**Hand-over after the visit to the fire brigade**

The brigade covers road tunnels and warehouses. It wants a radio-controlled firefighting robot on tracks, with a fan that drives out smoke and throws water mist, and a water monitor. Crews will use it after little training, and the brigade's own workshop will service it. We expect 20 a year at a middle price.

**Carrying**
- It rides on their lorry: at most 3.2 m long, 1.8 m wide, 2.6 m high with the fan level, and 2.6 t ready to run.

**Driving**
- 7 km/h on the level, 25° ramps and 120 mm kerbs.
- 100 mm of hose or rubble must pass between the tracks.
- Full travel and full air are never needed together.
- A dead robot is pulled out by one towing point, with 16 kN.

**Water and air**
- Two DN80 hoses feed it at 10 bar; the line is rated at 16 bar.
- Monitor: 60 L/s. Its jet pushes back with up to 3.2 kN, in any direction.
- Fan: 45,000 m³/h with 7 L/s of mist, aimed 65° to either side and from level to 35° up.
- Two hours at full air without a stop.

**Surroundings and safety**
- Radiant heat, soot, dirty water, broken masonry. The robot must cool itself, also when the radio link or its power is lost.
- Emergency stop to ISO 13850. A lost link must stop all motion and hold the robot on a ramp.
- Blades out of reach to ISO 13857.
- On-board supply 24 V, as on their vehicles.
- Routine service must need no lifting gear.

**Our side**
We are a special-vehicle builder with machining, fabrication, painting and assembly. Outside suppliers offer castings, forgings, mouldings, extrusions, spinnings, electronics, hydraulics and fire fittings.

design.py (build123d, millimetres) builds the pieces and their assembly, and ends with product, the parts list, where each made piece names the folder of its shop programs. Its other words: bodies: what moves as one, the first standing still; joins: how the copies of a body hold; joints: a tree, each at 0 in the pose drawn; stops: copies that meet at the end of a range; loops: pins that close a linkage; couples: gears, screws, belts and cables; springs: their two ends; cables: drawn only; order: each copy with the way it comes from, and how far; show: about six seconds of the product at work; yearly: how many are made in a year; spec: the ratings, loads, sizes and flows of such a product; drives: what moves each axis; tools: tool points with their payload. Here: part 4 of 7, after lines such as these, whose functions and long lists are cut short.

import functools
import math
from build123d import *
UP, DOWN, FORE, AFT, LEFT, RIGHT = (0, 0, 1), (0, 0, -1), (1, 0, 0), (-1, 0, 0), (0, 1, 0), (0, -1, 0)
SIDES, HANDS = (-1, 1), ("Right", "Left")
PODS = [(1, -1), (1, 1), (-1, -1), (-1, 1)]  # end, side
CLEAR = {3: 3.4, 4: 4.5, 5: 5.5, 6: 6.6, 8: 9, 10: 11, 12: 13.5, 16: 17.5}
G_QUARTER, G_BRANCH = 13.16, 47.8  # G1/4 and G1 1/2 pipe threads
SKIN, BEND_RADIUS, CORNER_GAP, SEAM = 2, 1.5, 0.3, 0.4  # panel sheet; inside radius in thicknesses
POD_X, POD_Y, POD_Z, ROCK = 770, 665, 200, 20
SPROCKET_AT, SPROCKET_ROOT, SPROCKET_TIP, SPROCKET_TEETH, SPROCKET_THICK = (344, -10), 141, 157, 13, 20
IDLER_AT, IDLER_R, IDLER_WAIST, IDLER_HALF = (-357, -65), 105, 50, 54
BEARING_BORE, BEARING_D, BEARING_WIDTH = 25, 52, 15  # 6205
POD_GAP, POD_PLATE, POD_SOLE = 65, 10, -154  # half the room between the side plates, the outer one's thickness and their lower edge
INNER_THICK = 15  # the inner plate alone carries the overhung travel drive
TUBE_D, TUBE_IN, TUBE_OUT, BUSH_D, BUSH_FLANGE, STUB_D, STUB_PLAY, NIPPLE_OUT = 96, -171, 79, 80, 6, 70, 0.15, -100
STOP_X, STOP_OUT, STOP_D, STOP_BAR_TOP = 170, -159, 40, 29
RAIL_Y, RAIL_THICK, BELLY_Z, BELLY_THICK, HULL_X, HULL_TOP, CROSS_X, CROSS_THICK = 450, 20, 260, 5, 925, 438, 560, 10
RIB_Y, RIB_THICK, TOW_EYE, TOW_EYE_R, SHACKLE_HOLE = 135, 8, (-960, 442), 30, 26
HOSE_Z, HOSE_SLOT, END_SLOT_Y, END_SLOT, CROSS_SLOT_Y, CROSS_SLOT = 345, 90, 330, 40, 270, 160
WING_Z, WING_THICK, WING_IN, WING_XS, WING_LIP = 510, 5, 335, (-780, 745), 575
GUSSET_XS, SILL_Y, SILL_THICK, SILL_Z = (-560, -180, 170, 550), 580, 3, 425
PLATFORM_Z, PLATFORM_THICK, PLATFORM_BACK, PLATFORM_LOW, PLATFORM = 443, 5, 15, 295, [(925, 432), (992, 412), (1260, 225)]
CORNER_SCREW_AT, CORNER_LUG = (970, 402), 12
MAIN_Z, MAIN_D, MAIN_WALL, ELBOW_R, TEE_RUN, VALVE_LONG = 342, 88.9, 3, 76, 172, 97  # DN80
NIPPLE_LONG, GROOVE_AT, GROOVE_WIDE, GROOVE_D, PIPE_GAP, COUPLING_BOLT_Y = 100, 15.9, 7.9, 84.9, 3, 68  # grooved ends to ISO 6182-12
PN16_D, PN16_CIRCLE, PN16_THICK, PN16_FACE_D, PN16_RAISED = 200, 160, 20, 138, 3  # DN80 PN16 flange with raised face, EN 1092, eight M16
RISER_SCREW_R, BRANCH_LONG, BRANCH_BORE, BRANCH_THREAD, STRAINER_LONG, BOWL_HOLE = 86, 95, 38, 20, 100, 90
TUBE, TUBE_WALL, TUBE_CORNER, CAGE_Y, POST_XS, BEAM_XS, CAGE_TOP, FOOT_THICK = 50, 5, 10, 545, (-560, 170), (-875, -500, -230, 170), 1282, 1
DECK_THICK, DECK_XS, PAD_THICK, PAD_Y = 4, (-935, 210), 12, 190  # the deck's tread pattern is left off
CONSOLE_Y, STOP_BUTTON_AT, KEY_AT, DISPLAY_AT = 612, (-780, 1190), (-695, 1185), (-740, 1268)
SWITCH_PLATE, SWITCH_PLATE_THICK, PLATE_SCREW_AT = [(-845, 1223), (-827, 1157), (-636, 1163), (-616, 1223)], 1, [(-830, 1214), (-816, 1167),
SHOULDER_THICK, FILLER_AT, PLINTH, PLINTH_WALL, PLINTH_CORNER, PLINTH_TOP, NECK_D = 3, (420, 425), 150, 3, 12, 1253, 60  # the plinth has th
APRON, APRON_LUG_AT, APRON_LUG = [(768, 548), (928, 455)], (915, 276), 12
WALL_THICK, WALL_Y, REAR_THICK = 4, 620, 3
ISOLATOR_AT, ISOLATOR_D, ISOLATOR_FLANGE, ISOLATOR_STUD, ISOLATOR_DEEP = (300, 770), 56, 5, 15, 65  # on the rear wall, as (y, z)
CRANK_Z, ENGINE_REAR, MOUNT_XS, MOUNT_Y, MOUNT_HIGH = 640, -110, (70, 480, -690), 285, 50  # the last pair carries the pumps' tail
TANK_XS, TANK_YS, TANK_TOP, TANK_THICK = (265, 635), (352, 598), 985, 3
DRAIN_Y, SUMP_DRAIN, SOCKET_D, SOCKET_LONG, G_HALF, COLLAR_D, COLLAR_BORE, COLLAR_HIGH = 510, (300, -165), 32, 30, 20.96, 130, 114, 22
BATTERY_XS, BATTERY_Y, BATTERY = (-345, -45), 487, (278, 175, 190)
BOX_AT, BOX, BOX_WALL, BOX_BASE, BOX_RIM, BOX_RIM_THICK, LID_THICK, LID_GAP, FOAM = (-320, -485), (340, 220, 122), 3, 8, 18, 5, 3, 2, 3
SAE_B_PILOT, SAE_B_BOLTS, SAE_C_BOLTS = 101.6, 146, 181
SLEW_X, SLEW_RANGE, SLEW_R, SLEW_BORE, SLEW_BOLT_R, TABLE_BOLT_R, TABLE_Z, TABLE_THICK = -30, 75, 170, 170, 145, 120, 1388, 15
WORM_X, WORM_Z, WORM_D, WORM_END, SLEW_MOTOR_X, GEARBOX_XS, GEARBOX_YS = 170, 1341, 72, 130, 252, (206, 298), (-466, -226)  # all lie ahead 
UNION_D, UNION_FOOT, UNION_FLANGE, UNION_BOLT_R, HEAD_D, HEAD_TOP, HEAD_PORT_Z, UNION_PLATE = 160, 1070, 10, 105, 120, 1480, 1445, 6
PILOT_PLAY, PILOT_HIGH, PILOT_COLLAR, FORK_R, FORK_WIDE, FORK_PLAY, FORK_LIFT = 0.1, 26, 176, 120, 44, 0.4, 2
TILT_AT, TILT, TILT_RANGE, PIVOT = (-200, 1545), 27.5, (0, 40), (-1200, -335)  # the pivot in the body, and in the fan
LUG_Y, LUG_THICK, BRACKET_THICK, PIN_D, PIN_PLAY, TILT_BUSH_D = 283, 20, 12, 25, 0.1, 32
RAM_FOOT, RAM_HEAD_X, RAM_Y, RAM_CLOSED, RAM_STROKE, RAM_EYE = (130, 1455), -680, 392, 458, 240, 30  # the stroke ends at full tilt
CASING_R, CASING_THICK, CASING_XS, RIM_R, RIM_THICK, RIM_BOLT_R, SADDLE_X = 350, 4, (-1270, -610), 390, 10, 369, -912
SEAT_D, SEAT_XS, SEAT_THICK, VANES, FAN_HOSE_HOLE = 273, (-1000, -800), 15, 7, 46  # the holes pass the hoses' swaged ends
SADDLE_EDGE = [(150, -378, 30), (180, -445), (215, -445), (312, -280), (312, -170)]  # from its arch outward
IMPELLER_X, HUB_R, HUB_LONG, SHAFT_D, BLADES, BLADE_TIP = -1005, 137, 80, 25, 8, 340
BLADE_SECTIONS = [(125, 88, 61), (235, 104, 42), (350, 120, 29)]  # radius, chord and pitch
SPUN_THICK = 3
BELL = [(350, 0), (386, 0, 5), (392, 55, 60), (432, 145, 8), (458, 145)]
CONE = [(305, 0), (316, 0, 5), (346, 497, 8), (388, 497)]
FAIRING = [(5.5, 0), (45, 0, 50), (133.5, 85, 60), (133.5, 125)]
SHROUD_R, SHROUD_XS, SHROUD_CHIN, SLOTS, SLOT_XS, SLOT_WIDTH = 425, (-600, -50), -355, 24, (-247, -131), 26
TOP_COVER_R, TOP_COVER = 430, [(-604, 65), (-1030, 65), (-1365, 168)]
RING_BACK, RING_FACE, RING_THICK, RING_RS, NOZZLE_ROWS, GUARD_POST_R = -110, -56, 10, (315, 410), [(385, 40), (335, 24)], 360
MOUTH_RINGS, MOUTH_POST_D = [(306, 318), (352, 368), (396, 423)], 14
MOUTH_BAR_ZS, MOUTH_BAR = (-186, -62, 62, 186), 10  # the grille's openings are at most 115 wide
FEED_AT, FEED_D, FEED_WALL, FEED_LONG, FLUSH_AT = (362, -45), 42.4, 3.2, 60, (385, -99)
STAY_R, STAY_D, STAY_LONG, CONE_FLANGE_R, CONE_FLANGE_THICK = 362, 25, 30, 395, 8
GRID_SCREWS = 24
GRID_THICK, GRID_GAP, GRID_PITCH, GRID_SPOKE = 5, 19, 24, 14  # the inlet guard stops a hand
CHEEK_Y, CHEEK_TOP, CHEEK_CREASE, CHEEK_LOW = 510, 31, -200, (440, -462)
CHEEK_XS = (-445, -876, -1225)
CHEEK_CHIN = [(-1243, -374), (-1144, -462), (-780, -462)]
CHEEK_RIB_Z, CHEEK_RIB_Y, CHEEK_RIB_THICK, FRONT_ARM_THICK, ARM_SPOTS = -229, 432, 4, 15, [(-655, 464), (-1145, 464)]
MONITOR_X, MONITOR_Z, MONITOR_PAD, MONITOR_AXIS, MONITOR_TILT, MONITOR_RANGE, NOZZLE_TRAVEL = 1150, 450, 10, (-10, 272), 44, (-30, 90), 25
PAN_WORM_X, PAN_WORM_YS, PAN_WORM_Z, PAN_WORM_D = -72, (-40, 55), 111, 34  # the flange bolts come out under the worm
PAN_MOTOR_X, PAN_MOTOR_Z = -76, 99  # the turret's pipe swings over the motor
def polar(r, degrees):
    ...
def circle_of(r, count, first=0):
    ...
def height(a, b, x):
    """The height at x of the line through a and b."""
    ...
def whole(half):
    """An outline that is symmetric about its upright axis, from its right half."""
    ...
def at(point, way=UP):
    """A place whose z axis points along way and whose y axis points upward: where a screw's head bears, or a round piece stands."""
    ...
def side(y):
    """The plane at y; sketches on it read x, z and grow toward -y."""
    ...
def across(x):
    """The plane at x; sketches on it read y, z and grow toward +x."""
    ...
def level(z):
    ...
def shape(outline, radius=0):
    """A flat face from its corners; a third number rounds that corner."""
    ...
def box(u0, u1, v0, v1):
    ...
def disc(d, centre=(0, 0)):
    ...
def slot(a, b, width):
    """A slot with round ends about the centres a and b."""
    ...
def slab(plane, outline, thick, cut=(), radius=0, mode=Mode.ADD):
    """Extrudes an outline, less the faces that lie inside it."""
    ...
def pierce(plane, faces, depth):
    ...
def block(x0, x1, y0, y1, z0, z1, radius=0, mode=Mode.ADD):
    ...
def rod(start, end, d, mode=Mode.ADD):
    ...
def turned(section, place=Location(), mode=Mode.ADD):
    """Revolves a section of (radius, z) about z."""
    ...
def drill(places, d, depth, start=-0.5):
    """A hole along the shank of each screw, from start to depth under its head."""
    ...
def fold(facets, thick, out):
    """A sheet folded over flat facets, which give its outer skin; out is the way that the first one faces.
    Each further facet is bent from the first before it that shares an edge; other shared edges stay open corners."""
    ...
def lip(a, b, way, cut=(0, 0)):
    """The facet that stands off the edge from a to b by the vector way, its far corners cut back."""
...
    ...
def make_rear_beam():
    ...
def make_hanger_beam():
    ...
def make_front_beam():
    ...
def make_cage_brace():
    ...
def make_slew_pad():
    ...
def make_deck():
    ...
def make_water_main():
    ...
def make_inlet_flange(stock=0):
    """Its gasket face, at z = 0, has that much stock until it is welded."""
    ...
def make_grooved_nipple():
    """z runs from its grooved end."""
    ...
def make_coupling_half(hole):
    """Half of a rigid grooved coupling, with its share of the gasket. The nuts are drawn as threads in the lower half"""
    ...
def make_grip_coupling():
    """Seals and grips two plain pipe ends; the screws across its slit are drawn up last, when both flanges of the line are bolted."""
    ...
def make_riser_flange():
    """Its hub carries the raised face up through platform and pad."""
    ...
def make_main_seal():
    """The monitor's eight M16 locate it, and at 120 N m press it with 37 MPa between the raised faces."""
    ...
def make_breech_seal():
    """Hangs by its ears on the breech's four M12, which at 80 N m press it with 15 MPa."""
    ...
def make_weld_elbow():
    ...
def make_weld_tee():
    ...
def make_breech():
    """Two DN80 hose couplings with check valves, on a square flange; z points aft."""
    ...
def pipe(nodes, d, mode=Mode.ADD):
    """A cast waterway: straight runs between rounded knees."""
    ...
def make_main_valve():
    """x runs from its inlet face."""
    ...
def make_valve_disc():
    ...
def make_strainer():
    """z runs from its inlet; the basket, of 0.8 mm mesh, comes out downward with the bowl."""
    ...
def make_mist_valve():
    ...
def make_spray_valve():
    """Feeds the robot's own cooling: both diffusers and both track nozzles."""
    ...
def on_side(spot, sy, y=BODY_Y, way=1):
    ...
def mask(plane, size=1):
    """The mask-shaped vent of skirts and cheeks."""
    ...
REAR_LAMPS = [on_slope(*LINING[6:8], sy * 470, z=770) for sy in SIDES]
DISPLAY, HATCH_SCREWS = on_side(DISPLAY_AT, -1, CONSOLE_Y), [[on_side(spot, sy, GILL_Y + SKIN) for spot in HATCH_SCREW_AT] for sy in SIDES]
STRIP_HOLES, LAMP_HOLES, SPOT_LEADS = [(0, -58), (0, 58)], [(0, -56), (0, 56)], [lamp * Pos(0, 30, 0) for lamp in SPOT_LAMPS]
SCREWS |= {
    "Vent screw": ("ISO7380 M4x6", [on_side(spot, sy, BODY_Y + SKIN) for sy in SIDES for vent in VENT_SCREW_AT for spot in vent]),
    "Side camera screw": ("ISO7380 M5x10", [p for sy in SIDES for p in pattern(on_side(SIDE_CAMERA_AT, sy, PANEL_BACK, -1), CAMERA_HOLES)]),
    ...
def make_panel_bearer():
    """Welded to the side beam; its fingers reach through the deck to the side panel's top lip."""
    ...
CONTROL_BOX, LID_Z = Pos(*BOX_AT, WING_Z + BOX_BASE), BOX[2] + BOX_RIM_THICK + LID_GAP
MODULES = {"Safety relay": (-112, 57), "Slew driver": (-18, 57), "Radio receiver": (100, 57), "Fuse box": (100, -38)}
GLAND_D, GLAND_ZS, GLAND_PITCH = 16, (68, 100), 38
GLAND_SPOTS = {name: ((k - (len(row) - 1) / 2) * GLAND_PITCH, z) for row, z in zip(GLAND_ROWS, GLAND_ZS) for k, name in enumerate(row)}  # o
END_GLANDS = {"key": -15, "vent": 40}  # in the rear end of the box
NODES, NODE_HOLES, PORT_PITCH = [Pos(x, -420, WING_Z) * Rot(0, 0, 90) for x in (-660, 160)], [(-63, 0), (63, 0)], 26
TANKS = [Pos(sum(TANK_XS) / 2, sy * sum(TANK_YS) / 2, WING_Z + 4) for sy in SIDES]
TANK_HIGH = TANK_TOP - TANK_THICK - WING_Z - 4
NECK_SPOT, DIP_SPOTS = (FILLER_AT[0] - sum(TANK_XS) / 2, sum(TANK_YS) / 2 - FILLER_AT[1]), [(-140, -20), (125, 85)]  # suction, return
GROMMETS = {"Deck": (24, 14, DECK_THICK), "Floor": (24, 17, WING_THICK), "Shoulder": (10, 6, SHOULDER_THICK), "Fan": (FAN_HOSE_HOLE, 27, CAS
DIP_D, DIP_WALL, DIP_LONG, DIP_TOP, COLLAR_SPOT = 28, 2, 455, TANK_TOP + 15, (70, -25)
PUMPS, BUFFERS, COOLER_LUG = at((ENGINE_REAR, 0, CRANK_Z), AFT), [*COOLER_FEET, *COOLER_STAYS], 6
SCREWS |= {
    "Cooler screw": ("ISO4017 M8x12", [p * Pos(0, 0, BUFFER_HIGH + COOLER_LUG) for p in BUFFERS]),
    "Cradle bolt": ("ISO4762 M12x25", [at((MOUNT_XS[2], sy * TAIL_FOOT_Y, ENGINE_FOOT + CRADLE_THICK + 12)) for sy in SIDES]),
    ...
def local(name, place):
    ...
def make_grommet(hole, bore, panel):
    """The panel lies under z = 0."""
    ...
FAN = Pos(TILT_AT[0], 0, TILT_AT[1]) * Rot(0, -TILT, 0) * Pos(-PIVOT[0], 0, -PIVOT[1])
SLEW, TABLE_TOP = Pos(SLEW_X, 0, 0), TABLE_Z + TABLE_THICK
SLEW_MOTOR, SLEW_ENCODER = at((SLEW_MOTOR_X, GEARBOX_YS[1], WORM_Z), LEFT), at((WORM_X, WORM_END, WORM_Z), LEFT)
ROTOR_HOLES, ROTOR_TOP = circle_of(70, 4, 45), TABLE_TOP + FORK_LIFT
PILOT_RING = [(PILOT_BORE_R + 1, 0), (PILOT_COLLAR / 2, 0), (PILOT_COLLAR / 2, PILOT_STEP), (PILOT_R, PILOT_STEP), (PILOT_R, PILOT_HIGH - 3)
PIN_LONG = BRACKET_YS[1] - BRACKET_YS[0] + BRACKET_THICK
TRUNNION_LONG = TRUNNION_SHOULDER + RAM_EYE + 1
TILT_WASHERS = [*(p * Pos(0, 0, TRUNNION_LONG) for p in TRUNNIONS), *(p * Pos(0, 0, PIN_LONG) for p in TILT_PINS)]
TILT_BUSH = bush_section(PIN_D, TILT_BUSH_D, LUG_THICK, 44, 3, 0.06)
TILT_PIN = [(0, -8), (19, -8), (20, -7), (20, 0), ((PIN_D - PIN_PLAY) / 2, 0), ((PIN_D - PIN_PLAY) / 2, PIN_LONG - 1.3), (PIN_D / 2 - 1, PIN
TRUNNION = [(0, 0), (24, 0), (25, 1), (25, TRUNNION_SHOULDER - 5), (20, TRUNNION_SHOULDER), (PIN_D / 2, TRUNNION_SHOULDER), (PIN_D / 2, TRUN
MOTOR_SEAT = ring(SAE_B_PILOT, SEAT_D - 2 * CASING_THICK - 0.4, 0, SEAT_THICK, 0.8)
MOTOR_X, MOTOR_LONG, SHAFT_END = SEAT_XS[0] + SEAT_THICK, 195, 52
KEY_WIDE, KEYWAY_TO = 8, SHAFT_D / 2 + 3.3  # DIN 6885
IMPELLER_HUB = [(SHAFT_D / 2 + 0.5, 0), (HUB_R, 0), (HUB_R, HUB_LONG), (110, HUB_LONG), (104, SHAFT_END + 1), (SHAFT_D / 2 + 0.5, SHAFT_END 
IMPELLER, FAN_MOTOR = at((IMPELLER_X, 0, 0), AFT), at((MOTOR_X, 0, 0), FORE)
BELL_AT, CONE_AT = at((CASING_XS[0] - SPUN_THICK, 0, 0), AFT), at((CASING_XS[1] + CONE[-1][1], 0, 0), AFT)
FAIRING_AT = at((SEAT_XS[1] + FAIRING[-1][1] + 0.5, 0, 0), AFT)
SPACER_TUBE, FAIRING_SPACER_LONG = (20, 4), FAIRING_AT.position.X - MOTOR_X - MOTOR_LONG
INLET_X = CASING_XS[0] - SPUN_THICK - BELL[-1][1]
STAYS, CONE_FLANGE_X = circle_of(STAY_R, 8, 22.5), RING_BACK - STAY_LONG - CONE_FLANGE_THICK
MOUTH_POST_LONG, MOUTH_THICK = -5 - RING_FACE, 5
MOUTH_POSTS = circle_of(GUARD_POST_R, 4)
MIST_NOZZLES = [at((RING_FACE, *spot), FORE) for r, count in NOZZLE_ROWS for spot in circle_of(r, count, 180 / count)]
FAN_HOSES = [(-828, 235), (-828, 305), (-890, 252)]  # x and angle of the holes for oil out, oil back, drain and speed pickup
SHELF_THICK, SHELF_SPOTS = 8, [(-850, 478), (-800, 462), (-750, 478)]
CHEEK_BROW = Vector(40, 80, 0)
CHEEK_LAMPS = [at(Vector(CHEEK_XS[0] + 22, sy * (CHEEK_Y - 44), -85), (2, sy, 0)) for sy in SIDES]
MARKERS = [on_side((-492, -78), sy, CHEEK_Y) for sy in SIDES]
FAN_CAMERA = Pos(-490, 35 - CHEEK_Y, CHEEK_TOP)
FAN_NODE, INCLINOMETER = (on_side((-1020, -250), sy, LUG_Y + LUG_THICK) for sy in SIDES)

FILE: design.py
FAN_SCREWS = {
    "Fan motor bolt": ("ISO4762 M12x30", pattern(FAN_MOTOR, [(sx * SAE_B_BOLTS / 2, 0) for sx in SIDES], 15)),
    "Impeller screw": ("ISO4017 M12x25", [IMPELLER * Pos(0, 0, SHAFT_END + 1 + AXLE_WASHER)]),
    "Fairing screw": ("ISO4762 M10x130", [FAIRING_AT * Pos(0, 0, -SPUN_THICK) * Rot(180, 0, 0)]),
    "Bell screw": ("ISO7380 M8x12", pattern(BELL_AT, circle_of(RIM_BOLT_R - 2, 8, 22.5))),
    "Inlet guard screw": ("ISO7380 M6x16", pattern(at((INLET_X - GRID_THICK, 0, 0), AFT), circle_of(BELL[-1][0] - 9, GRID_SCREWS, 180 / GRID_SCREWS))),
    "Cone screw": ("ISO7380 M8x12", [at((CASING_XS[1] + SPUN_THICK, *spot), FORE) for spot in circle_of(RIM_BOLT_R, 12, 15)]),
    "Stay bolt": ("ISO4762 M10x30", [at((CONE_FLANGE_X - WASHER, *spot), AFT) for spot in STAYS]),
    "Shroud screw": ("ISO7380 M5x10", [radial(RING_BACK + RING_THICK / 2, SHROUD_R, 22.5 + 45 * k) for k in range(8)]),
    "Top cover screw": ("ISO7380 M5x10", [radial(x, TOP_COVER_R, a) for x in (CASING_XS[0] + RIM_THICK / 2, CASING_XS[1] - RIM_THICK / 2) for a in (40, 90, 140)]),
    "Mouth ring screw": ("ISO7380 M6x16", [at((0, *spot), FORE) for spot in MOUTH_POSTS]),
    "Cheek screw": ("ISO7380 M8x10", [at((x, sy * y, CHEEK_TOP)) for sy in SIDES for x, y in SHELF_SPOTS]),
    "Arm screw": ("ISO7380 M8x12", [at((x, sy * y, CHEEK_RIB_Z + CHEEK_RIB_THICK)) for sy in SIDES for x, y in ARM_SPOTS]),
    "Cheek lamp screw": ("ISO7380 M4x8", [p for lamp in CHEEK_LAMPS for p in pattern(lamp, LAMP_HOLES, 4)]),
    "Marker screw": ("ISO7380 M4x10", [p for lamp in MARKERS for p in pattern(lamp, STRIP_HOLES, 5)]),
    "Fan camera screw": ("ISO7380 M5x10", pattern(FAN_CAMERA * at((0, 0, -SKIN), DOWN), [(-14, 0), (14, 0)])),
    "Lug module screw": ("ISO7380 M4x10", [p for module in (FAN_NODE, INCLINOMETER) for p in pattern(module, NODE_HOLES, 4)]),
}
SCREWS |= {name: (size, [FAN * p for p in places]) for name, (size, places) in FAN_SCREWS.items()}
SCREWS |= {
    "Turntable bolt": ("ISO4017 M12x30", pattern(SLEW, TABLE_HOLES, TABLE_TOP)),
    "Union plate screw": ("ISO4762 M6x16", pattern(SLEW, ROTOR_HOLES, ROTOR_TOP + UNION_PLATE)),
    "Fork screw": ("ISO4762 M8x12", [SLEW * Pos(-FORK_R, 0, TABLE_TOP)]),
    "Tilt pin screw": ("ISO4017 M12x25", [p * Pos(0, 0, AXLE_WASHER) for p in TILT_WASHERS]),
}


def fan_holes(name, sy=0, place=Location()):
    """A set of the fan's screws, on one side or both, in the coordinates of the piece at that place."""
    return [place.inverse() * p for p in FAN_SCREWS[name][1] if p.position.Y * sy >= 0]

def make_slew_housing():
    with BuildPart() as housing:
        turned([(142.1, SLEW_Z + 40), (SLEW_BORE / 2, SLEW_Z + 40), (SLEW_BORE / 2, SLEW_Z), (SLEW_R, SLEW_Z), (SLEW_R, TABLE_Z - 22), (SLEW_R - 8, TABLE_Z - 14), (142.1, TABLE_Z - 14)])
        rod((WORM_X, GEARBOX_YS[1], WORM_Z), (WORM_X, WORM_END, WORM_Z), WORM_D)  # worm barrel
        rod((0, 0, SLEW_Z + 40), (0, 0, TABLE_Z), 284.2, Mode.SUBTRACT)
        drill(pattern(at((0, 0, SLEW_Z), DOWN), SLEW_HOLES), 12, 24)
    return housing.part


def make_slew_encoder():
    """Counts the worm's turns, also without power."""
    return revolved([(0, 0), (29, 0), (29, 50, 4), (0, 50)])


def make_slew_ring():
    return revolved(ring(SLEW_BORE, 284, SLEW_Z + 40, TABLE_Z, 1), [(pattern(Location(), TABLE_HOLES, TABLE_Z), 12, 24)])


def make_slew_gearbox():
    (rear, front), (outer, inner) = GEARBOX_XS, GEARBOX_YS
    with BuildPart() as gearbox:
        block(rear, front, outer, inner, WORM_Z - 42, WORM_Z + 42, 8)
        slab(level(WORM_Z - 38), [(WORM_X - 30, inner), (WORM_X - 16, inner - 24), (rear + 10, inner - 60), (rear + 10, inner)], 76)  # the last stage, to the worm
        turned([(0, 0), (39, 0), (39, 6), (32, 6), (30, 3), (0, 3)], at((front, outer + 65, WORM_Z), FORE))  # bearing cover
        for y in range(outer + 135, inner - 30, 30):
            block(front - 2, front + 5, y - 4, y + 4, WORM_Z - 38, WORM_Z + 38)
    return gearbox.part


def make_slew_motor():
    with BuildPart() as motor:
        turned([(0, 0), (42, 0), (42, 30), (40, 30), (40, 270), (42, 270), (42, 310), (34, 312), (34, 400, 8), (0, 400)], SLEW_MOTOR)
        for y in (-165, -90):  # screw caps
            turned([(0, 36), (11, 36), (11, 44), (8, 47), (0, 47)], at((SLEW_MOTOR_X, y, WORM_Z), FORE))
    return motor.part


def make_turntable():
    half = [(-250, 255), (-250, 335), (-60, 335), (50, 362), (215, 362), (240, 250)]
    outline = [*half, (240, -250), *((x, -y) for x, y in reversed(half[:-1])), (-205, -150), (-205, 150)]
    return flat(level(TABLE_Z), outline, TABLE_THICK, [disc(SLEW_BORE, (SLEW_X, 0))], 20,
                [(holes("Turntable bolt"), CLEAR[12], TABLE_THICK + 1), (holes("Fork screw"), 8, TABLE_THICK + 1)])


def make_union_stator():
    """The fixed half of the rotary union, which takes water, oil, power and signals through the slewing drive."""
    r, flange = UNION_D / 2, CAGE_TOP - UNION_FLANGE
    return revolved([(0, UNION_FOOT), (r, UNION_FOOT, 6), (r, flange), (UNION_BOLT_R + 13, flange), (UNION_BOLT_R + 13, CAGE_TOP), (r, CAGE_TOP), (r, TABLE_Z - 5), (50.05, TABLE_Z - 5), (50.05, 1120), (0, 1120)],
                    [(local("Union screw", SLEW), CLEAR[10], UNION_FLANGE + 1)])


def make_union_rotor():
    r = UNION_D / 2
    return revolved([(0, 1120.5), (50, 1120.5), (50, TABLE_Z - 4.5), (r, TABLE_Z - 4.5), (r, ROTOR_TOP), (HEAD_D / 2, ROTOR_TOP), (HEAD_D / 2, HEAD_TOP, 6), (0, HEAD_TOP)],
                    [(pattern(Location(), ROTOR_HOLES, ROTOR_TOP), 6, 16)])


def make_pilot_ring():
    """Sits on the union's body and enters the bore of the slewing drive, which it centres to 0.1."""
    return revolved(PILOT_RING)


def make_union_plate():
    """Roofs the turntable's bore. It is screwed to the rotor alone; the head of one screw in the turntable drives its fork, which is free to slide both ways."""
    with BuildPart() as plate:
        with BuildSketch(level(ROTOR_TOP)):
            Circle(SLEW_BORE / 2 + 15)
            add(shape(box(-FORK_R - 14, 0, -FORK_WIDE / 2, FORK_WIDE / 2), 6))
            add(slot((-FORK_R - 20, 0), (4 - FORK_R, 0), CAP_HEAD[8] + FORK_PLAY), mode=Mode.SUBTRACT)
            Circle(HEAD_D / 2 + 1, mode=Mode.SUBTRACT)
        extrude(amount=UNION_PLATE)
        drill(local("Union plate screw", SLEW), CLEAR[6], UNION_PLATE + 1)
    return plate.part


def make_rain_ring():
    """Foam, squeezed by a third under the union plate."""
    return flat(level(TABLE_TOP), disc(SLEW_BORE + 26), FOAM, [disc(SLEW_BORE + 4)])


def make_tilt_bracket():
    x, z = TILT_AT
    return flat(side(BRACKET_THICK / 2), [(x - 40, TABLE_TOP), (x + 135, TABLE_TOP), (x + 20, z + 40, 38), (x - 40, z + 40, 36)], BRACKET_THICK, [disc(PIN_D, TILT_AT)])


def make_cylinder_bracket():
    x, z = RAM_FOOT
    return flat(side(LUG_THICK / 2), [(x - 65, TABLE_TOP), (x + 65, TABLE_TOP), (x + 36, z + 42, 28), (x - 36, z + 42, 28)], LUG_THICK)


def make_trunnion():
    return revolved(TRUNNION, [([Pos(0, 0, TRUNNION_LONG)], 12, 28)])


def make_trunnion_stay():
    """Ties a trunnion of the fan to the outlet rim."""
    with BuildPart() as stay:
        slab(side(LUG_THICK / 2), box(RAM_HEAD_X - 10, CASING_XS[1] - RIM_THICK, -36, 36), LUG_THICK)
        pierce(side(LUG_THICK / 2), [disc(50.4, (RAM_HEAD_X, 0))], LUG_THICK + 1)
    return stay.part


def make_tilt_pin():
    return revolved(TILT_PIN, [([Pos(0, 0, PIN_LONG)], 12, 28)])


def make_tilt_bush():
    return revolved(TILT_BUSH)


def cylinder_eye(x, way):
    rod((x, -RAM_EYE / 2, 0), (x, RAM_EYE / 2, 0), 50)
    block(*sorted((x, x + way * 30)), -RAM_EYE / 2, RAM_EYE / 2, -20, 20)
    rod((x, -RAM_EYE / 2, 0), (x, RAM_EYE / 2, 0), PIN_D + 0.2, Mode.SUBTRACT)


def make_cylinder_barrel():
    """50/30; x runs from the foot's pin. The counterbalance valves sit on the barrel, so that a burst hose doesn't drop the fan."""
    front, head = RAM_CLOSED - 41, 91 + RAM_STROKE
    with BuildPart() as barrel:
        rod((29, 0, 0), (front, 0, 0), 60)
        block(42, 112, -22, 22, -68, -18, 4)  # valve block on the foot's port
        rod((head, 0, 0), (head, 0, -54), 25)
        rod((112, 0, -44), (head, 0, -44), 12)  # steel pipe to the head's port
        rod((51, 0, 0), (head, 0, 0), 50, Mode.SUBTRACT)
        rod((head - 1, 0, 0), (front, 0, 0), 30.1, Mode.SUBTRACT)
        cylinder_eye(0, 1)
    return barrel.part


def make_cylinder_rod():
    with BuildPart() as ram:
        rod((51, 0, 0), (91, 0, 0), 49.9)
        rod((91, 0, 0), (RAM_CLOSED - 27, 0, 0), 30)
        cylinder_eye(RAM_CLOSED, -1)
    return ram.part


def make_fan_casing():
    with BuildPart() as casing:
        shell(CASING_R, CASING_THICK, *CASING_XS, seam=115, cut=[punch(radial(x, CASING_R, a), disc(FAN_HOSE_HOLE)) for x, a in FAN_HOSES])
    return casing.part


def casing_rim(x):
    """A flange ring, with a crown that carries the top cover."""
    with BuildSketch() as outline:
        Circle(TOP_COVER_R - SKIN)
        Polygon(*whole([(0, 0), polar(600, 30), (600, 600)]), align=None, mode=Mode.INTERSECT)
        Circle(RIM_R)
    slab(across(x), outline.face(), RIM_THICK, [disc(2 * CASING_R + 0.4)])
    drill([p for p in fan_holes("Top cover screw") if x < p.position.X < x + RIM_THICK], 5, 15)


def make_inlet_rim():
    with BuildPart() as rim:
        casing_rim(CASING_XS[0])
        drill(fan_holes("Bell screw"), 8, 14)
    return rim.part


def make_outlet_rim():
    with BuildPart() as rim:
        casing_rim(CASING_XS[1] - RIM_THICK)
        drill(fan_holes("Cone screw"), 8, 14)
    return rim.part


def make_saddle():
    """The hoses pass under its arch."""
    with BuildPart() as saddle:
        with BuildSketch(across(SADDLE_X - RIM_THICK - 20)):
            add(shape([*SADDLE_EDGE, *((-y, *rest) for y, *rest in reversed(SADDLE_EDGE))]))
            Circle(CASING_R + 0.2, mode=Mode.SUBTRACT)
        extrude(amount=RIM_THICK)
    return saddle.part


def make_tilt_lug():
    top, (x, z) = -math.sqrt(CASING_R ** 2 - LUG_Y ** 2) - 0.2, PIVOT
    rear, front = CASING_XS[0] + RIM_THICK, SADDLE_X - RIM_THICK - 20
    outline = [(rear, top), (rear, -280), (x - 38, z - 42, 34), (x + 35, z - 42, 40), (front, -280), (front, top)]
    centre = INCLINOMETER.position
    return flat(side(LUG_THICK / 2), outline, LUG_THICK, [disc(TILT_BUSH_D, PIVOT), *(disc(4, (centre.X + u, centre.Z)) for u, _ in NODE_HOLES)])


def make_cheek_shelf():
    z = CHEEK_TOP - SKIN - SHELF_THICK
    inner = math.sqrt(CASING_R ** 2 - z ** 2) + 0.1
    return flat(level(-SHELF_THICK / 2), [(-900, inner), (-725, inner), (-725, CHEEK_Y - 12), (-872, CHEEK_Y - 12)], SHELF_THICK, [disc(8, spot) for spot in SHELF_SPOTS])


def make_front_arm():
    """Stands across the casing, ahead of the cylinder, and holds the cheek's rib off it."""
    y = ARM_SPOTS[0][1]
    with BuildPart() as arm:
        with BuildSketch(across(-FRONT_ARM_THICK / 2)):
            add(shape([(200, CHEEK_RIB_Z), (200, CHEEK_RIB_Z - 45), (240, CHEEK_RIB_Z - 45), (y + 16, CHEEK_RIB_Z - 20), (y + 16, CHEEK_RIB_Z)][::-1]))
            Circle(CASING_R + 0.1, mode=Mode.SUBTRACT)
        extrude(amount=FRONT_ARM_THICK)
        drill([at((0, y, CHEEK_RIB_Z))], 8, 24)  # right through
    return arm.part


def make_rear_arm():
    (x, y), inner = ARM_SPOTS[1], LUG_Y + LUG_THICK
    return flat(level(-SHELF_THICK / 2), [(x - 34, inner), (x + 34, inner), (x + 22, y + 20), (x - 22, y + 20)], SHELF_THICK, [disc(8, (x, y))])


def make_cheek_rib():
    """Runs along the inside of the cheek, under its crease."""
    lean = math.atan2(CHEEK_Y - CHEEK_LOW[0], CHEEK_CREASE - CHEEK_LOW[1])
    skin = height((CHEEK_CREASE, CHEEK_Y), CHEEK_LOW[::-1], CHEEK_RIB_Z) - SKIN / math.cos(lean) - 0.05
    rear, front = CHEEK_XS[2] + 20, CHEEK_XS[0] - 60
    outline = [(rear, skin), (rear + 20, CHEEK_RIB_Y), (ARM_SPOTS[0][0] + 40, CHEEK_RIB_Y), (front, skin - 25), (front, skin)]
    return flat(level(-CHEEK_RIB_THICK / 2), outline, CHEEK_RIB_THICK, [disc(CLEAR[8], spot) for spot in ARM_SPOTS])


def make_seat_drum():
    with BuildPart() as drum:
        shell(SEAT_D / 2, CASING_THICK, *SEAT_XS, seam=115, cut=[punch(radial(x, SEAT_D / 2, a), disc(FAN_HOSE_HOLE)) for x, a in FAN_HOSES])
    return drum.part


def make_guide_vane():
    return flat(side(2.5), [(SEAT_XS[0] + 10, SEAT_D / 2 + 0.1), (SEAT_XS[1] - 10, SEAT_D / 2 + 0.1), (SEAT_XS[1] + 10, CASING_R - CASING_THICK - 0.1), (SEAT_XS[0] + 40, CASING_R - CASING_THICK - 0.1)], 5)


def make_motor_seat():
    """It is welded in on a mandrel that centres it in the casing to 1 mm; the blades' tips clear the casing by 6."""
    return revolved(MOTOR_SEAT, [(pattern(Location(), [(sx * SAE_B_BOLTS / 2, 0) for sx in SIDES], SEAT_THICK), 12, SEAT_THICK + 1)])


def make_fan_motor():
    """z runs forward from its SAE B flange."""
    with BuildPart() as motor:
        slab(Plane.XY, whole([(40, -62), (90, -16), (90, 16), (40, 62)]), 15, [disc(CLEAR[12], (sx * SAE_B_BOLTS / 2, 0)) for sx in SIDES], 10)
        turned([(0, -9), (SAE_B_PILOT / 2 - 0.02, -9), (SAE_B_PILOT / 2 - 0.02, 15), (55, 15), (55, 150), (48, 156), (48, MOTOR_LONG), (0, MOTOR_LONG)])
        rod((0, 0, -9), (0, 0, 90), 35.1, Mode.SUBTRACT)
        drill([Pos(0, 0, MOTOR_LONG)], 10, 20)
    return motor.part


def make_fan_shaft():
    """z runs aft from the shoulder that the hub bears on."""
    with BuildPart() as shaft:
        turned([(0, -110), (17.5, -110), (17.5, 0), (SHAFT_D / 2 - 0.01, 0), (SHAFT_D / 2 - 0.01, SHAFT_END), (0, SHAFT_END)])
        add(make_fan_key(), mode=Mode.SUBTRACT)
        drill([Pos(0, 0, SHAFT_END)], 12, 24)
    return shaft.part


def make_fan_key():
    return flat(across(SHAFT_D / 2 - 4), slot((0, 10), (0, 42), KEY_WIDE), 7)


def aerofoil(chord):
    """A cambered section, 12% thick, with a blunt trailing edge."""
    stations = (1, 0.85, 0.7, 0.55, 0.4, 0.28, 0.17, 0.09, 0.035, 0.008)
    thick = lambda s: 0.6 * (0.2969 * math.sqrt(s) - 0.126 * s - 0.3516 * s ** 2 + 0.2843 * s ** 3 - 0.09 * s ** 4)
    spot = lambda s, way: ((s - 0.5) * chord, (0.03 - 0.2 * s * (1 - s) + way * thick(s)) * chord, 0)
    return [*(spot(s, 1) for s in stations), spot(0, 0), *(spot(s, -1) for s in reversed(stations))]


def make_impeller():
    """Its blades are twisted to meet the air at the same angle from root to tip, and their tips are turned round."""
    sections = []
    for r, chord, pitch in BLADE_SECTIONS:
        skin = Edge.make_spline(aerofoil(chord))
        sections.append(Pos(r, 0, HUB_LONG / 2) * Rot(0, 90, 0) * Rot(0, 0, pitch - 90) * Wire([skin, Edge.make_line(skin @ 1, skin @ 0)]))
    with BuildPart() as blade:
        add(Solid.make_loft(sections))
        rod((0, 0, -20), (0, 0, HUB_LONG + 20), 2 * BLADE_TIP, Mode.INTERSECT)
    with BuildPart() as impeller:
        turned(IMPELLER_HUB)
        block(0, KEYWAY_TO, -KEY_WIDE / 2, KEY_WIDE / 2, 0, SHAFT_END + 1, mode=Mode.SUBTRACT)
        add([Rot(0, 0, 360 * (k + 0.5) / BLADES) * blade.part for k in range(BLADES)])
    return impeller.part


def make_fairing():
    return revolved(spun(FAIRING, SPUN_THICK))


def make_fairing_spacer():
    return flat(Plane.XY, disc(SPACER_TUBE[0]), FAIRING_SPACER_LONG, [disc(SPACER_TUBE[0] - 2 * SPACER_TUBE[1])])


def make_inlet_bell():
    return revolved(spun(BELL, SPUN_THICK), [(fan_holes("Bell screw", place=BELL_AT), CLEAR[8], 4), (fan_holes("Inlet guard screw", place=BELL_AT), CLEAR[6], GRID_THICK + SPUN_THICK + 1)])


def make_outlet_cone():
    return revolved(spun(CONE, SPUN_THICK), [(fan_holes("Cone screw", place=CONE_AT), CLEAR[8], 4)])


def make_cone_flange():
    """The mist ring is bolted to it, so that the cone carries the ring as a shell."""
    seat = height(*((z, r) for r, z, _ in CONE[1:3]), CONE_AT.position.X - CONE_FLANGE_X) + SPUN_THICK + 0.1
    return flat(across(CONE_FLANGE_X), disc(2 * CONE_FLANGE_R), CONE_FLANGE_THICK, [disc(2 * round(seat, 1)), disc(FEED_D + 5, polar(*FEED_AT)), *(disc(CLEAR[10], spot) for spot in STAYS)])


def sectors(inside, outside, count, spoke, first=0):
    """The openings between two rings, parted by spokes."""
    faces = []
    for k in range(count):
        a, b = first + 360 * k / count, first + 360 * (k + 1) / count
        arcs = [Edge.make_three_point_arc(polar(r, a + trim), polar(r, (a + b) / 2), polar(r, b - trim)) for r in (inside, outside) for trim in [math.degrees(math.asin(spoke / 2 / r))]]
        faces.append(Face(Wire([arcs[0], Edge.make_line(arcs[0] @ 1, arcs[1] @ 1), arcs[1], Edge.make_line(arcs[1] @ 0, arcs[0] @ 0)])))
    return faces


def make_inlet_guard():
    gaps = [f for r in range(48, 420, GRID_PITCH) for f in sectors(r, r + GRID_GAP, 6 if r < 200 else 12, GRID_SPOKE)]
    return flat(across(INLET_X - GRID_THICK), disc(2 * BELL[-1][0]), GRID_THICK, gaps, holes=[(fan_holes("Inlet guard screw"), CLEAR[6], GRID_THICK + 1)])


def make_ring_back():
    return flat(across(RING_BACK), disc(2 * (SHROUD_R - SKIN) - 0.6), RING_THICK, [disc(2 * CONE[0][0]), disc(FEED_D - 2 * FEED_WALL, polar(*FEED_AT))], holes=[(fan_holes("Shroud screw"), 5, 14)])


def ring_band(outside):
    with BuildPart() as band:
        shell(outside, 3, RING_BACK + RING_THICK, RING_FACE - RING_THICK)
    return band.part


def make_inner_band():
    return ring_band(RING_RS[0] + 3)


def make_outer_band():
    return ring_band(RING_RS[1])


def make_ring_face():
    return flat(across(RING_FACE - RING_THICK), disc(2 * RING_RS[1] + 6), RING_THICK, [disc(2 * RING_RS[0] - 6), disc(G_HALF, polar(*FLUSH_AT)), *(disc(G_QUARTER, (p.position.Y, p.position.Z)) for p in MIST_NOZZLES)])


def make_ring_stay():
    return flat(Plane.XY, disc(STAY_D), STAY_LONG, holes=[([at((0, 0, 0), DOWN)], 10, 25)])


def make_feed_stub():
    return flat(Plane.XY, disc(FEED_D), FEED_LONG, [disc(FEED_D - 2 * FEED_WALL)])


def make_mouth_post():
    return flat(Plane.XY, disc(MOUTH_POST_D), MOUTH_POST_LONG, holes=[([Pos(0, 0, MOUTH_POST_LONG)], 6, 17)])


def make_mouth_ring():
    """The grille in its middle keeps head and shoulders away from the blades."""
    gaps = [f for (_, a), (b, _) in zip(MOUTH_RINGS, MOUTH_RINGS[1:]) for f in sectors(a, b, 8, 8)]
    r, half = sum(MOUTH_RINGS[0]) / 2, MOUTH_BAR / 2
    with BuildPart() as mouth:
        add(flat(across(-MOUTH_THICK), disc(2 * MOUTH_RINGS[-1][1]), MOUTH_THICK, [disc(2 * MOUTH_RINGS[0][0]), *gaps, *(disc(CLEAR[6], spot) for spot in MOUTH_POSTS)]))
        slab(across(-MOUTH_THICK), box(-half, half, -r, r), MOUTH_THICK)
        for z in MOUTH_BAR_ZS:
            reach = math.sqrt(r ** 2 - z ** 2)
            slab(across(-MOUTH_THICK), box(-reach, reach, z - half, z + half), MOUTH_THICK)
    return mouth.part


def make_mist_nozzle(long=44, threaded=9):
    with BuildPart() as nozzle:
        slab(Plane.XY, hexagon(22), long / 3)
        turned([(0, -threaded), (G_QUARTER / 2, -threaded), (G_QUARTER / 2, 0), (9.5, 0), (9.5, long - 3), (6, long), (0, long)])
        rod((0, 0, -threaded), (0, 0, long), 3, Mode.SUBTRACT)
    return nozzle.part


def side_cutter(outline):
    return Solid.extrude(side(600) * shape(outline), (0, -1200, 0))


def make_shroud():
    rear = SHROUD_XS[0]
    chin = side_cutter([(rear - 5, 29), (rear - 5, -SHROUD_R - 5), (SHROUD_CHIN, -SHROUD_R - 5)])
    middle, half = sum(SLOT_XS) / 2, (SLOT_XS[1] - SLOT_XS[0]) / 2
    slots = [punch(Rot(360 * k / SLOTS, 0, 0) * Pos(middle, 0, SHROUD_R), slot((-half, 0), (half, 0), SLOT_WIDTH)) for k in range(SLOTS)]
    with BuildPart() as shroud:
        shell(SHROUD_R, SKIN, *SHROUD_XS, seam=90 + 180 / SLOTS, cut=[chin, *slots, *(punch(p, disc(CLEAR[5])) for p in fan_holes("Shroud screw"))])
    return shroud.part


def make_top_cover():
    (front, low), knee, (rear, high) = TOP_COVER
    below = side_cutter([(front + 5, low), knee, (rear - 5, high), (rear - 5, -500), (front + 5, -500)])
    with BuildPart() as cover:
        shell(TOP_COVER_R, SKIN, rear, front, seam=270, cut=[below, *(punch(p, disc(CLEAR[5])) for p in fan_holes("Top cover screw"))])
    return cover.part


def make_right_cheek():
    lean = lambda x, z: Vector(x, -height((CHEEK_CREASE, CHEEK_Y), CHEEK_LOW[::-1], z), z)
    brow, crown, heel, eye = Vector(CHEEK_XS[0], -CHEEK_Y, CHEEK_TOP), Vector(CHEEK_XS[1], -CHEEK_Y, CHEEK_TOP), lean(CHEEK_XS[2], CHEEK_CREASE), lean(CHEEK_XS[0], CHEEK_CREASE)
    chin = [lean(*spot) for spot in CHEEK_CHIN]
    jaw = eye + CHEEK_BROW * 1.04 + Vector(0, 0, -45)
    with BuildPart() as cheek:
        fold([[brow, crown, heel, eye], [eye, heel, *chin], lip(brow, crown, (0, 70, 0), (6, 0)), [eye, brow, brow + CHEEK_BROW * 1.04, jaw],
              [eye, chin[-1], chin[-1] + (jaw - eye) * 0.75 + (chin[-1] - eye) * -0.08, jaw]], SKIN, RIGHT)
        inward = (heel - eye).cross(chin[-1] - eye).normalized()
        mask(Plane(lean(-960, -340) + inward * math.copysign(4, inward.Y), FORE, inward * -math.copysign(1, inward.Y)), 1.05)
        drill(fan_holes("Cheek screw", -1), CLEAR[8], 3)
        drill(fan_holes("Cheek lamp screw", -1) + fan_holes("Marker screw", -1), NUT_HOLE[4], 8)
        drill(fan_holes("Fan camera screw"), CLEAR[5], 3)
        drill([CHEEK_LAMPS[0], MARKERS[0], FAN_CAMERA], 12, 3)  # leads
        drill([Pos(ARM_SPOTS[0][0], -ARM_SPOTS[0][1], CHEEK_TOP)], 16, 3)  # the driver reaches the front arm's screw
    return cheek.part


def make_left_cheek():
    return left_hand(make_right_cheek())


def make_fan_camera():
    with BuildPart() as camera:
        turned([(0, 0), (24, 0), (24, 12), (14, 16), (14, 30), (0, 30)])
        turned([(0, -48), (30, -48, 10), (30, 30), (34, 32), (34, 52), (27, 52), (26, 45), (0, 46)], at((0, 0, 56), FORE))
        drill(pattern(at((0, 0, 0), DOWN), [(-14, 0), (14, 0)]), 5, 11)
    return camera.part


# ---------------------------------------------------------------- monitor, bought as one unit
AIM = MONITOR * Pos(MONITOR_AXIS[0], 0, MONITOR_AXIS[1]) * Rot(0, -MONITOR_TILT, 0)  # x runs along the nozzle
ALONG_NOZZLE = at((0, 0, 0), FORE)


def grease_plug(place):
    turned([(0, -4), (8, -4), (8, 3), (0, 3)], place)
    slab(Plane(place).offset(3), hexagon(10), 5)


def make_monitor_base():
    face, under, top = MONITOR_FACE, MONITOR_FACE + PN16_RAISED, MONITOR_FACE + PN16_THICK
    with BuildPart() as base:
        turned([(40, face), (PN16_FACE_D / 2, face), (PN16_FACE_D / 2, under), (PN16_D / 2, under), (PN16_D / 2, top, 2), (52, top, 8), (52, 78, 10), (64, 90, 4), (64, 130, 3), (46.05, 130), (46.05, 95), (40, 95)])
        rod(*((PAN_WORM_X, y, PAN_WORM_Z) for y in PAN_WORM_YS), PAN_WORM_D)  # worm barrel
        slab(Plane(at((PAN_WORM_X, PAN_WORM_YS[0], PAN_WORM_Z), RIGHT)), hexagon(17), 10)  # to turn it by hand
        grease_plug(at((*polar(64, -30), 110), (*polar(1, -30), 0)))
        drill(pattern(Location(), PN16_HOLES, top), 18, PN16_THICK)
    return base.part


def make_monitor_motor():
    return revolved([(0, 0), (30, 0), (30, 40), (28, 40), (28, 120, 6), (0, 120)])


def make_monitor_turret():
    x, z = MONITOR_AXIS
    way = [(0, 0, 174), (x / 2, 135, 178), (x, 135, z), (x, 40, z)]
    with BuildPart() as turret:
        rod((0, 0, 95), way[0], 92)
        pipe(way, 88)
        rod((x, 40, z), (x, 84, z), 118)  # worm wheel housing
        rod((x - 72, 62, z - 45), (x - 72, 62, z + 45), 44)
        block(-80, -30, -70, -10, 160, 190)  # the junction box's bracket
        for angle in (-25, -85):
            grease_plug(at((*polar(46, angle), 152), (*polar(1, angle), 0)))
        rod((0, 0, 95), way[0], 76, Mode.SUBTRACT)
        pipe(way, 74, Mode.SUBTRACT)
        rod((x, 40, z), (x, 75, z), 86.1, Mode.SUBTRACT)
    return turret.part


def make_junction_box():
    with BuildPart() as case:
        block(-180, -80, -160, -40, 160, 320, 12)
        chamfer(case.edges().group_by(Axis.Z)[-1], 8)
        block(-176, -84, -166, -160, 168, 308, 2)  # lid
        block(-176, -84, -168, -166, 232, 244)  # rib
    return case.part


def make_monitor_elbow():
    way = [(0, -52, 0), (106, 0, 0), (160, 0, 0)]
    with BuildPart() as elbow:
        rod((0, 75, 0), (0, 40, 0), 86)
        rod((0, 40, 0), way[0], 94)
        pipe(way, 100)
        grease_plug(at((128, -35, -35), (0, -1, -1)))
        rod((0, 75, 0), way[0], 70, Mode.SUBTRACT)
        pipe(way, 76, Mode.SUBTRACT)
    return elbow.part


def make_nozzle_body():
    with BuildPart() as nozzle:
        turned([(38, 160), (57, 160), (57, 182), (53, 184), (53, 196), (57, 198), (57, 216), (46, 216), (46, 380), (38, 380)], ALONG_NOZZLE)
        turned([(0, 300), (8, 300), (8, 375), (28, 395), (28, 402), (0, 402)], ALONG_NOZZLE)  # baffle
        block(300, 330, -40, 40, -2, 2)
        block(184, 214, -22, 22, 50, 84)  # the lamp's bracket
        block(184, 290, -22, 22, 76, 84)
        block(186, 214, 40, 92, -14, 14)  # the actuator's lug
        rod((160, 0, 0), (300, 0, 0), 76, Mode.SUBTRACT)
    return nozzle.part


def make_nozzle_sleeve():
    return revolved([(46.05, 216 + NOZZLE_TRAVEL), (58, 216 + NOZZLE_TRAVEL), (58, 385), (61, 388), (61, 428), (54, 428), (46.05, 385)])


def make_nozzle_bumper():
    with BuildPart() as bumper:
        turned([(61, 388), (73, 388, 4), (73, 434, 5), (56, 434), (56, 428), (61, 428)])
        drill(pattern(Location(), circle_of(76, 20), 416), 10, 29)
    return bumper.part


def make_nozzle_actuator():
    with BuildPart() as actuator:
        rod((214, 84, 0), (370, 84, 0), 44)
    return actuator.part


def make_monitor_lamp():
    with BuildPart() as lamp:
        block(215, 295, -72, 72, 84, 152)
        fillet(lamp.edges().filter_by(Axis.X), 16)
        drill([at((295, sy * 35, 118), FORE) for sy in SIDES], 54, 6)
    return lamp.part


def make_monitor_lens():
    return revolved([(0, 0), (27, 0), (27, 6), (0, 9)])


# ---------------------------------------------------------------- assembly
def copies(piece, places):
    return [place * piece for place in places]

def fitted(name):
    return copies(make_screw(SCREWS[name][0]), holes(name))


def facing(sy):
    """Turns a piece that is drawn for the left side to the right."""
    return Rot(0, 0, 90 - 90 * sy)


def beside_fan(z):
    """The two places of a level plate that is drawn for the fan's left side, about its own middle plane."""
    return [FAN * Pos(0, 0, z) * Rot(90 - 90 * sy, 0, 0) for sy in SIDES]


BOTH = (1, -1)
ROLLER_PLACES = [pod_round(pod, spot, 0) for pod in PODS for spot in ROLLERS]
IDLER_PLACES, DRIVE_PLACES = ([pod_round(pod, spot, 0) for pod in PODS] for spot in (IDLER_AT, SPROCKET_AT))
POD_PLACES, GUARD_PLACES = [pod_flat(pod) for pod in PODS], [Pos(end * POD_X, sy * POD_Y, POD_Z) for end, sy in PODS]
NOSEWARD = [Rot(0, 0, 90 + 90 * end * sy) for end, sy in PODS]  # turns a round piece's x toward the pod's nose
PIVOTS = [pod_round(pod, (0, 0), 0) * turn for pod, turn in zip(PODS, NOSEWARD)]
TENSION_NUT, THIN_NUT, CAGE_NUT, GUARD_NUT = 18, 10, 10.8, 5.2
BRACES = [*(Pos(POST_XS[0] + TUBE / 2, sy * CAGE_Y, CAGE_TOP - TUBE) * Rot(0, 0, 90) for sy in SIDES), *(Pos(POST_XS[1], sy * CROSS_BEAM_HALF, CAGE_TOP - TUBE) * facing(sy) for sy in SIDES)]
ON_MAIN = lambda x, way=FORE: at((x, 0, MAIN_Z), way)
(SPRAY_VALVE, MIST_VALVE), BREECH = (p * Pos(0, 0, STRAINER_LONG) for p in STRAINERS), ON_MAIN(BREECH_X, AFT)
FILLERS = [Pos(FILLER_AT[0], sy * FILLER_AT[1], 0) for sy in SIDES]
DIP_PIPES = [Pos(p.position.X + u, p.position.Y - sy * v, DIP_TOP) for p, sy in zip(TANKS, SIDES) for u, v in DIP_SPOTS]  # fuel on the right, away from the exhaust; oil on the left
HOSE_NIPPLES = [p * Rot(0, 0, turn) for p, turn in zip(DIP_PIPES, (90, 90, 180, -90))]
DRAIN_SOCKETS = [*(p * Pos(0, 0, 4 - SOCKET_LONG) for p in DRAINS), Pos(*SUMP_DRAIN, BELLY_Z)]
COLLARS = [p * Pos(COLLAR_SPOT[0], -sy * COLLAR_SPOT[1], TANK_HIGH + TANK_THICK) for p, sy in zip(TANKS, SIDES)]
WORK_LAMPS = [*REAR_LAMPS, *(FAN * p for p in CHEEK_LAMPS)]
SWITCHES = [on_side(spot, -1, CONSOLE_Y + SWITCH_PLATE_THICK) for spot in (STOP_BUTTON_AT, KEY_AT)]
ENTRIES = {name: CONTROL_BOX * at((u, BOX[1] / 2, z), LEFT) for name, (u, z) in GLAND_SPOTS.items()}
ENTRIES |= {name: CONTROL_BOX * at((-BOX[0] / 2, v, GLAND_ZS[1]), AFT) for name, v in END_GLANDS.items()}
GLANDS = [place for name, place in ENTRIES.items() if name != "vent"]
POSTS = [Pos(x + sx * 110, BATTERY_Y - 58, WING_Z + BATTERY[2] + 18) for x in BATTERY_XS for sx in SIDES]
MODULE_PLACES = {name: CONTROL_BOX * Pos(*spot) for name, spot in MODULES.items()}
FRONT_CAMERA, FEED_STUB = at((PLATFORM[2][0], 0, 405), FORE), FAN * at((RING_BACK, *polar(*FEED_AT)), AFT)
BACKED = {  # screws that run in a nut behind the sheet: the piece that carries it, and how far its back lies under the head
    "Vent screw": ("{} side panel", 2 * SKIN), "Grille screw": ("Grille", 2 * SKIN), "Display screw": ("Console", 4 + SKIN), "Rear lamp screw": ("Rear wall", 4 + REAR_THICK),
    "Cheek lamp screw": ("{} cheek", 4 + SKIN), "Marker screw": ("{} cheek", 5 + SKIN), "Skirt screw": ("{} skirt", WING_THICK + 3), "Tray screw": ("Splash tray", PLATFORM_THICK + 3),
    "Slope screw": ("{} shoulder", SKIN + SHOULDER_THICK), "Hood screw": ("{} shoulder", SKIN + SHOULDER_THICK), "Face screw": ("Front wall", SKIN + WALL_THICK),
    "Rear wall screw": ("Rear wall", SKIN + REAR_THICK), "Cover lip screw": ("Rear wall", SKIN + REAR_THICK), "Rear cover screw": ("Deck", SKIN + DECK_THICK),
    "Isolator screw": ("Rear wall", ISOLATOR_FLANGE + REAR_THICK), "Switch plate screw": ("Console", SWITCH_PLATE_THICK + SKIN), "Shoulder lip screw": ("Front wall", SHOULDER_THICK + WALL_THICK),
    **{f"{name} screw": ("{} wing", foot + WING_THICK) for name, foot in (("Panel", SKIN), ("Front wall", WALL_THICK), ("Rear foot", REAR_THICK), ("Tank", 4), ("Valve block", 8))}}
NUTS = {kind: [(host.format(HANDS[p.position.Y > 0]), p * Pos(0, 0, -deep) * Rot(180, 0, 0)) for name, (host, deep) in BACKED.items() if f" M{d}x" in SCREWS[name][0] for p in holes(name)]
        for kind, d in (("Small clinch nut", 4), ("Clinch nut", 6), ("Weld nut", 8))}
NUTS["Weld nut"] += [(host, p * Pos(0, 0, -deep) * Rot(180, 0, 0)) for p, (host, deep) in zip(BUFFERS, [*((f"{hand} wing", WING_THICK) for hand in HANDS), *[("Front wall", WALL_THICK)] * 2])]
NUTS["Clinch nut"] += [(f"{hand} gill tray", p * Pos(0, 0, -2 * SKIN) * Rot(180, 0, 0)) for hand, places in zip(HANDS, HATCH_SCREWS) for p in places]
TRIMS = {  # length between centres, width and thickness of the opening, then its places
    "End trim": ((END_SLOT, HOSE_SLOT, CROSS_THICK), [at((end * HULL_X, sy * END_SLOT_Y, HOSE_Z), (end, 0, 0)) for end, sy in PODS]),
    "Cross trim": ((CROSS_SLOT, HOSE_SLOT, CROSS_THICK), [at((end * (CROSS_X - CROSS_THICK / 2), sy * CROSS_SLOT_Y, HOSE_Z), (-end, 0, 0)) for end, sy in PODS])}
FAN_GROMMETS = [FAN * radial(x, r, a) for r in (SEAT_D / 2, CASING_R) for x, a in FAN_HOSES]
MONITOR_MOTORS = [MONITOR * at((PAN_MOTOR_X, PAN_WORM_YS[1], PAN_MOTOR_Z), LEFT), MONITOR * Pos(MONITOR_AXIS[0] - 72, 62, MONITOR_AXIS[1] + 45)]

if __name__ == "__main__":
    assembly = Compound(children=[
        make_belly(),  # Belly-1
        *copies(make_rail(), [Pos(0, y, 0) for y in (0, RAIL_Y + HULL_Y)]),  # Rail
        *copies(make_cross_plate(), [Pos(end * CROSS_X, 0, 0) * facing(-sy) * Pos(-CROSS_THICK / 2, 0, 0) for end, sy in PODS]),  # Cross plate
        Pos(HULL_X - CROSS_THICK, 0, 0) * make_front_plate(),  # Front plate-1
        Pos(-HULL_X, 0, 0) * make_rear_plate(),  # Rear plate-1
        make_right_wing(),  # Right wing-1
        make_left_wing(),  # Left wing-1
        *copies(make_gusset(), [Pos(x, 0, 0) * facing(sy) for sy in SIDES for x in GUSSET_XS]),  # Gusset
        *copies(make_sill_bar(), [Pos(0, sy * (SILL_Y - SILL_THICK - 3), 0) for sy in SIDES]),  # Sill bar
        *copies(make_apron_bar(), [Pos(APRON[1][0] - SKIN - 4, sy * (SILL_Y - SILL_THICK + RAIL_Y) / 2, 0) * facing(sy) for sy in SIDES]),  # Apron bar
        *copies(make_apron_lug(), [Pos(0, sy * APRON_LUG_AT[1], 0) for sy in SIDES]),  # Apron lug
        *copies(make_outrigger(), [Pos(end * POD_X, sy * RAIL_Y, 0) * facing(sy) for end, sy in PODS]),  # Outrigger
        *copies(make_engine_bearer(), [Pos(x, 0, 0) * facing(sy) for x in MOUNT_XS for sy in SIDES]),  # Engine bearer
        *copies(make_hull_rib(), [Pos(0, sy * RIB_Y, 0) for sy in SIDES]),  # Hull rib
        make_platform(),  # Platform-1
        make_platform_back(),  # Platform back-1
        *copies(make_platform_rib(), [Pos(0, sy * 150, 0) for sy in SIDES]),  # Platform rib
        make_splash_tray(),  # Splash tray-1
        *copies(make_platform_trim(), PLATFORM_TRIMS),  # Platform trim
        make_monitor_pad(),  # Monitor pad-1
        *copies(make_corner_lug(), [Pos(0, sy * CORNER_SCREW_AT[1], 0) for sy in SIDES]),  # Corner lug
        *copies(make_cage_foot(), [Pos(x, y, WING_Z) for x, y in FEET]),  # Cage foot
        *copies(make_cage_post(), [Pos(x, y, WING_Z + FOOT_THICK) for x, y in FEET]),  # Cage post
        *copies(make_side_beam(), [Pos(0, sy * CAGE_Y, BEAM_Z) for sy in SIDES]),  # Side beam
        *copies(make_panel_bearer(), [Pos(0, sy * FINGER_Y, 0) for sy in SIDES]),  # Panel bearer
        Pos(BEAM_XS[0], 0, BEAM_Z) * make_rear_beam(),  # Rear beam-1
        *copies(make_hanger_beam(), [Pos(x, 0, BEAM_Z) for x in BEAM_XS[1:3]]),  # Hanger beam
        Pos(BEAM_XS[3], 0, BEAM_Z) * make_front_beam(),  # Front beam-1
        *copies(make_cage_brace(), BRACES),  # Cage brace
        *copies(make_nut(12, CAGE_NUT), [p * Pos(0, 0, -FOOT_THICK - WING_THICK - CAGE_NUT) for p in holes("Cage bolt")]),  # Cage nut
        make_slew_pad(),  # Slew pad-1
        make_deck(),  # Deck-1
        *copies(make_grommet(*GROMMETS["Deck"]), [Pos(*spot, DECK_Z) for spot in DECK_LEADS]),  # Deck grommet
        *copies(make_grommet(*GROMMETS["Floor"]), [Pos(*MONITOR_LEAD, PLATFORM_Z), *(Pos(SPRAY_RISER[0], sy * SPRAY_RISER[1], WING_Z) for sy in SIDES)]),  # Floor grommet
        *copies(make_grommet(*GROMMETS["Shoulder"]), SPOT_LEADS),  # Shoulder grommet

        ON_MAIN(INLET_FLANGE_X) * make_inlet_flange(),  # Inlet flange-1
        Pos(TEE_X, 0, MAIN_Z) * make_weld_tee(),  # Weld tee-1
        *copies(make_grooved_nipple(), [ON_MAIN(VALVE_X - PIPE_GAP, AFT), ON_MAIN(VALVE_X + VALVE_LONG + PIPE_GAP)]),  # Grooved nipple
        *copies(make_coupling_half(CLEAR[10]), COUPLINGS),  # Upper coupling half
        *copies(make_coupling_half(10), [p * Rot(180, 0, 0) for p in COUPLINGS]),  # Lower coupling half
        GRIP * make_grip_coupling(),  # Grip coupling-1
        ON_MAIN(MAIN_X) * make_water_main(),  # Water main-1
        Pos(MONITOR_X - ELBOW_R, 0, MAIN_Z) * make_weld_elbow(),  # Weld elbow-1
        RISER * make_riser_flange(),  # Riser flange-1
        ON_MAIN(BREECH_X) * make_breech_seal(),  # Breech seal-1
        Pos(MONITOR_X, 0, PAD_TOP) * make_main_seal(),  # Main seal-1
        BREECH * make_breech(),  # Breech-1
        Pos(VALVE_X, 0, MAIN_Z) * make_main_valve(),  # Main valve-1
        Pos(VALVE_X + VALVE_LONG / 2, 0, MAIN_Z) * make_valve_disc(),  # Valve disc-1
        *copies(make_strainer(), STRAINERS),  # Strainer
        MIST_VALVE * make_mist_valve(),  # Mist valve-1
        SPRAY_VALVE * make_spray_valve(),  # Spray valve-1
        *copies(make_mist_nozzle(22, SPRAY_THREAD), SPRAY_NOZZLES),  # Spray nozzle

        *copies(make_stub_axle(), STUBS),  # Stub axle
        *copies(make_pivot_cap(), [p * Pos(0, 0, STUB_LONG) for p in STUBS]),  # Pivot cap
        *copies(make_stop_post(), STOP_POSTS),  # Stop post
        *copies(make_inner_pod_plate(), [pod_flat(pod, INNER_THICK / 2 - POD_BACK) for pod in PODS]),  # Inner pod plate
        *copies(make_outer_pod_plate(), [pod_flat(pod, POD_FACE - POD_PLATE / 2) for pod in PODS]),  # Outer pod plate
        *copies(make_pod_web(), POD_PLACES),  # Pod web
        *copies(make_spring_abutment(), POD_PLACES),  # Spring abutment
        *copies(make_stop_bar(), [pod_flat(pod, STOP_OUT) for pod in PODS]),  # Stop bar
        *copies(make_pivot_tube(), PIVOTS),  # Pivot tube
        *copies(make_grease_nipple(), [p * NIPPLE for p in PIVOTS]),  # Grease nipple
        *copies(make_pivot_bush(), [pod_round(pod, (0, 0), out, way) for pod in PODS for out, way in ((TUBE_OUT, -1), (TUBE_IN, 1))]),  # Pivot bush
        *copies(make_roller(), ROLLER_PLACES),  # Roller
        *copies(make_roller_axle(), [p * Pos(0, 0, AXLE_OUT) for p in ROLLER_PLACES]),  # Roller axle
        *copies(make_idler(), IDLER_PLACES),  # Idler
        *copies(make_idler_axle(), [p * Pos(0, 0, AXLE_OUT) for p in IDLER_PLACES]),  # Idler axle
        *copies(make_inner_ring(), BEARINGS),  # Inner ring
        *copies(make_outer_ring(), BEARINGS),  # Outer ring
        *copies(make_wheel_spacer(), [p * Pos(0, 0, BEARING_WIDTH) for p in BEARINGS]),  # Wheel spacer
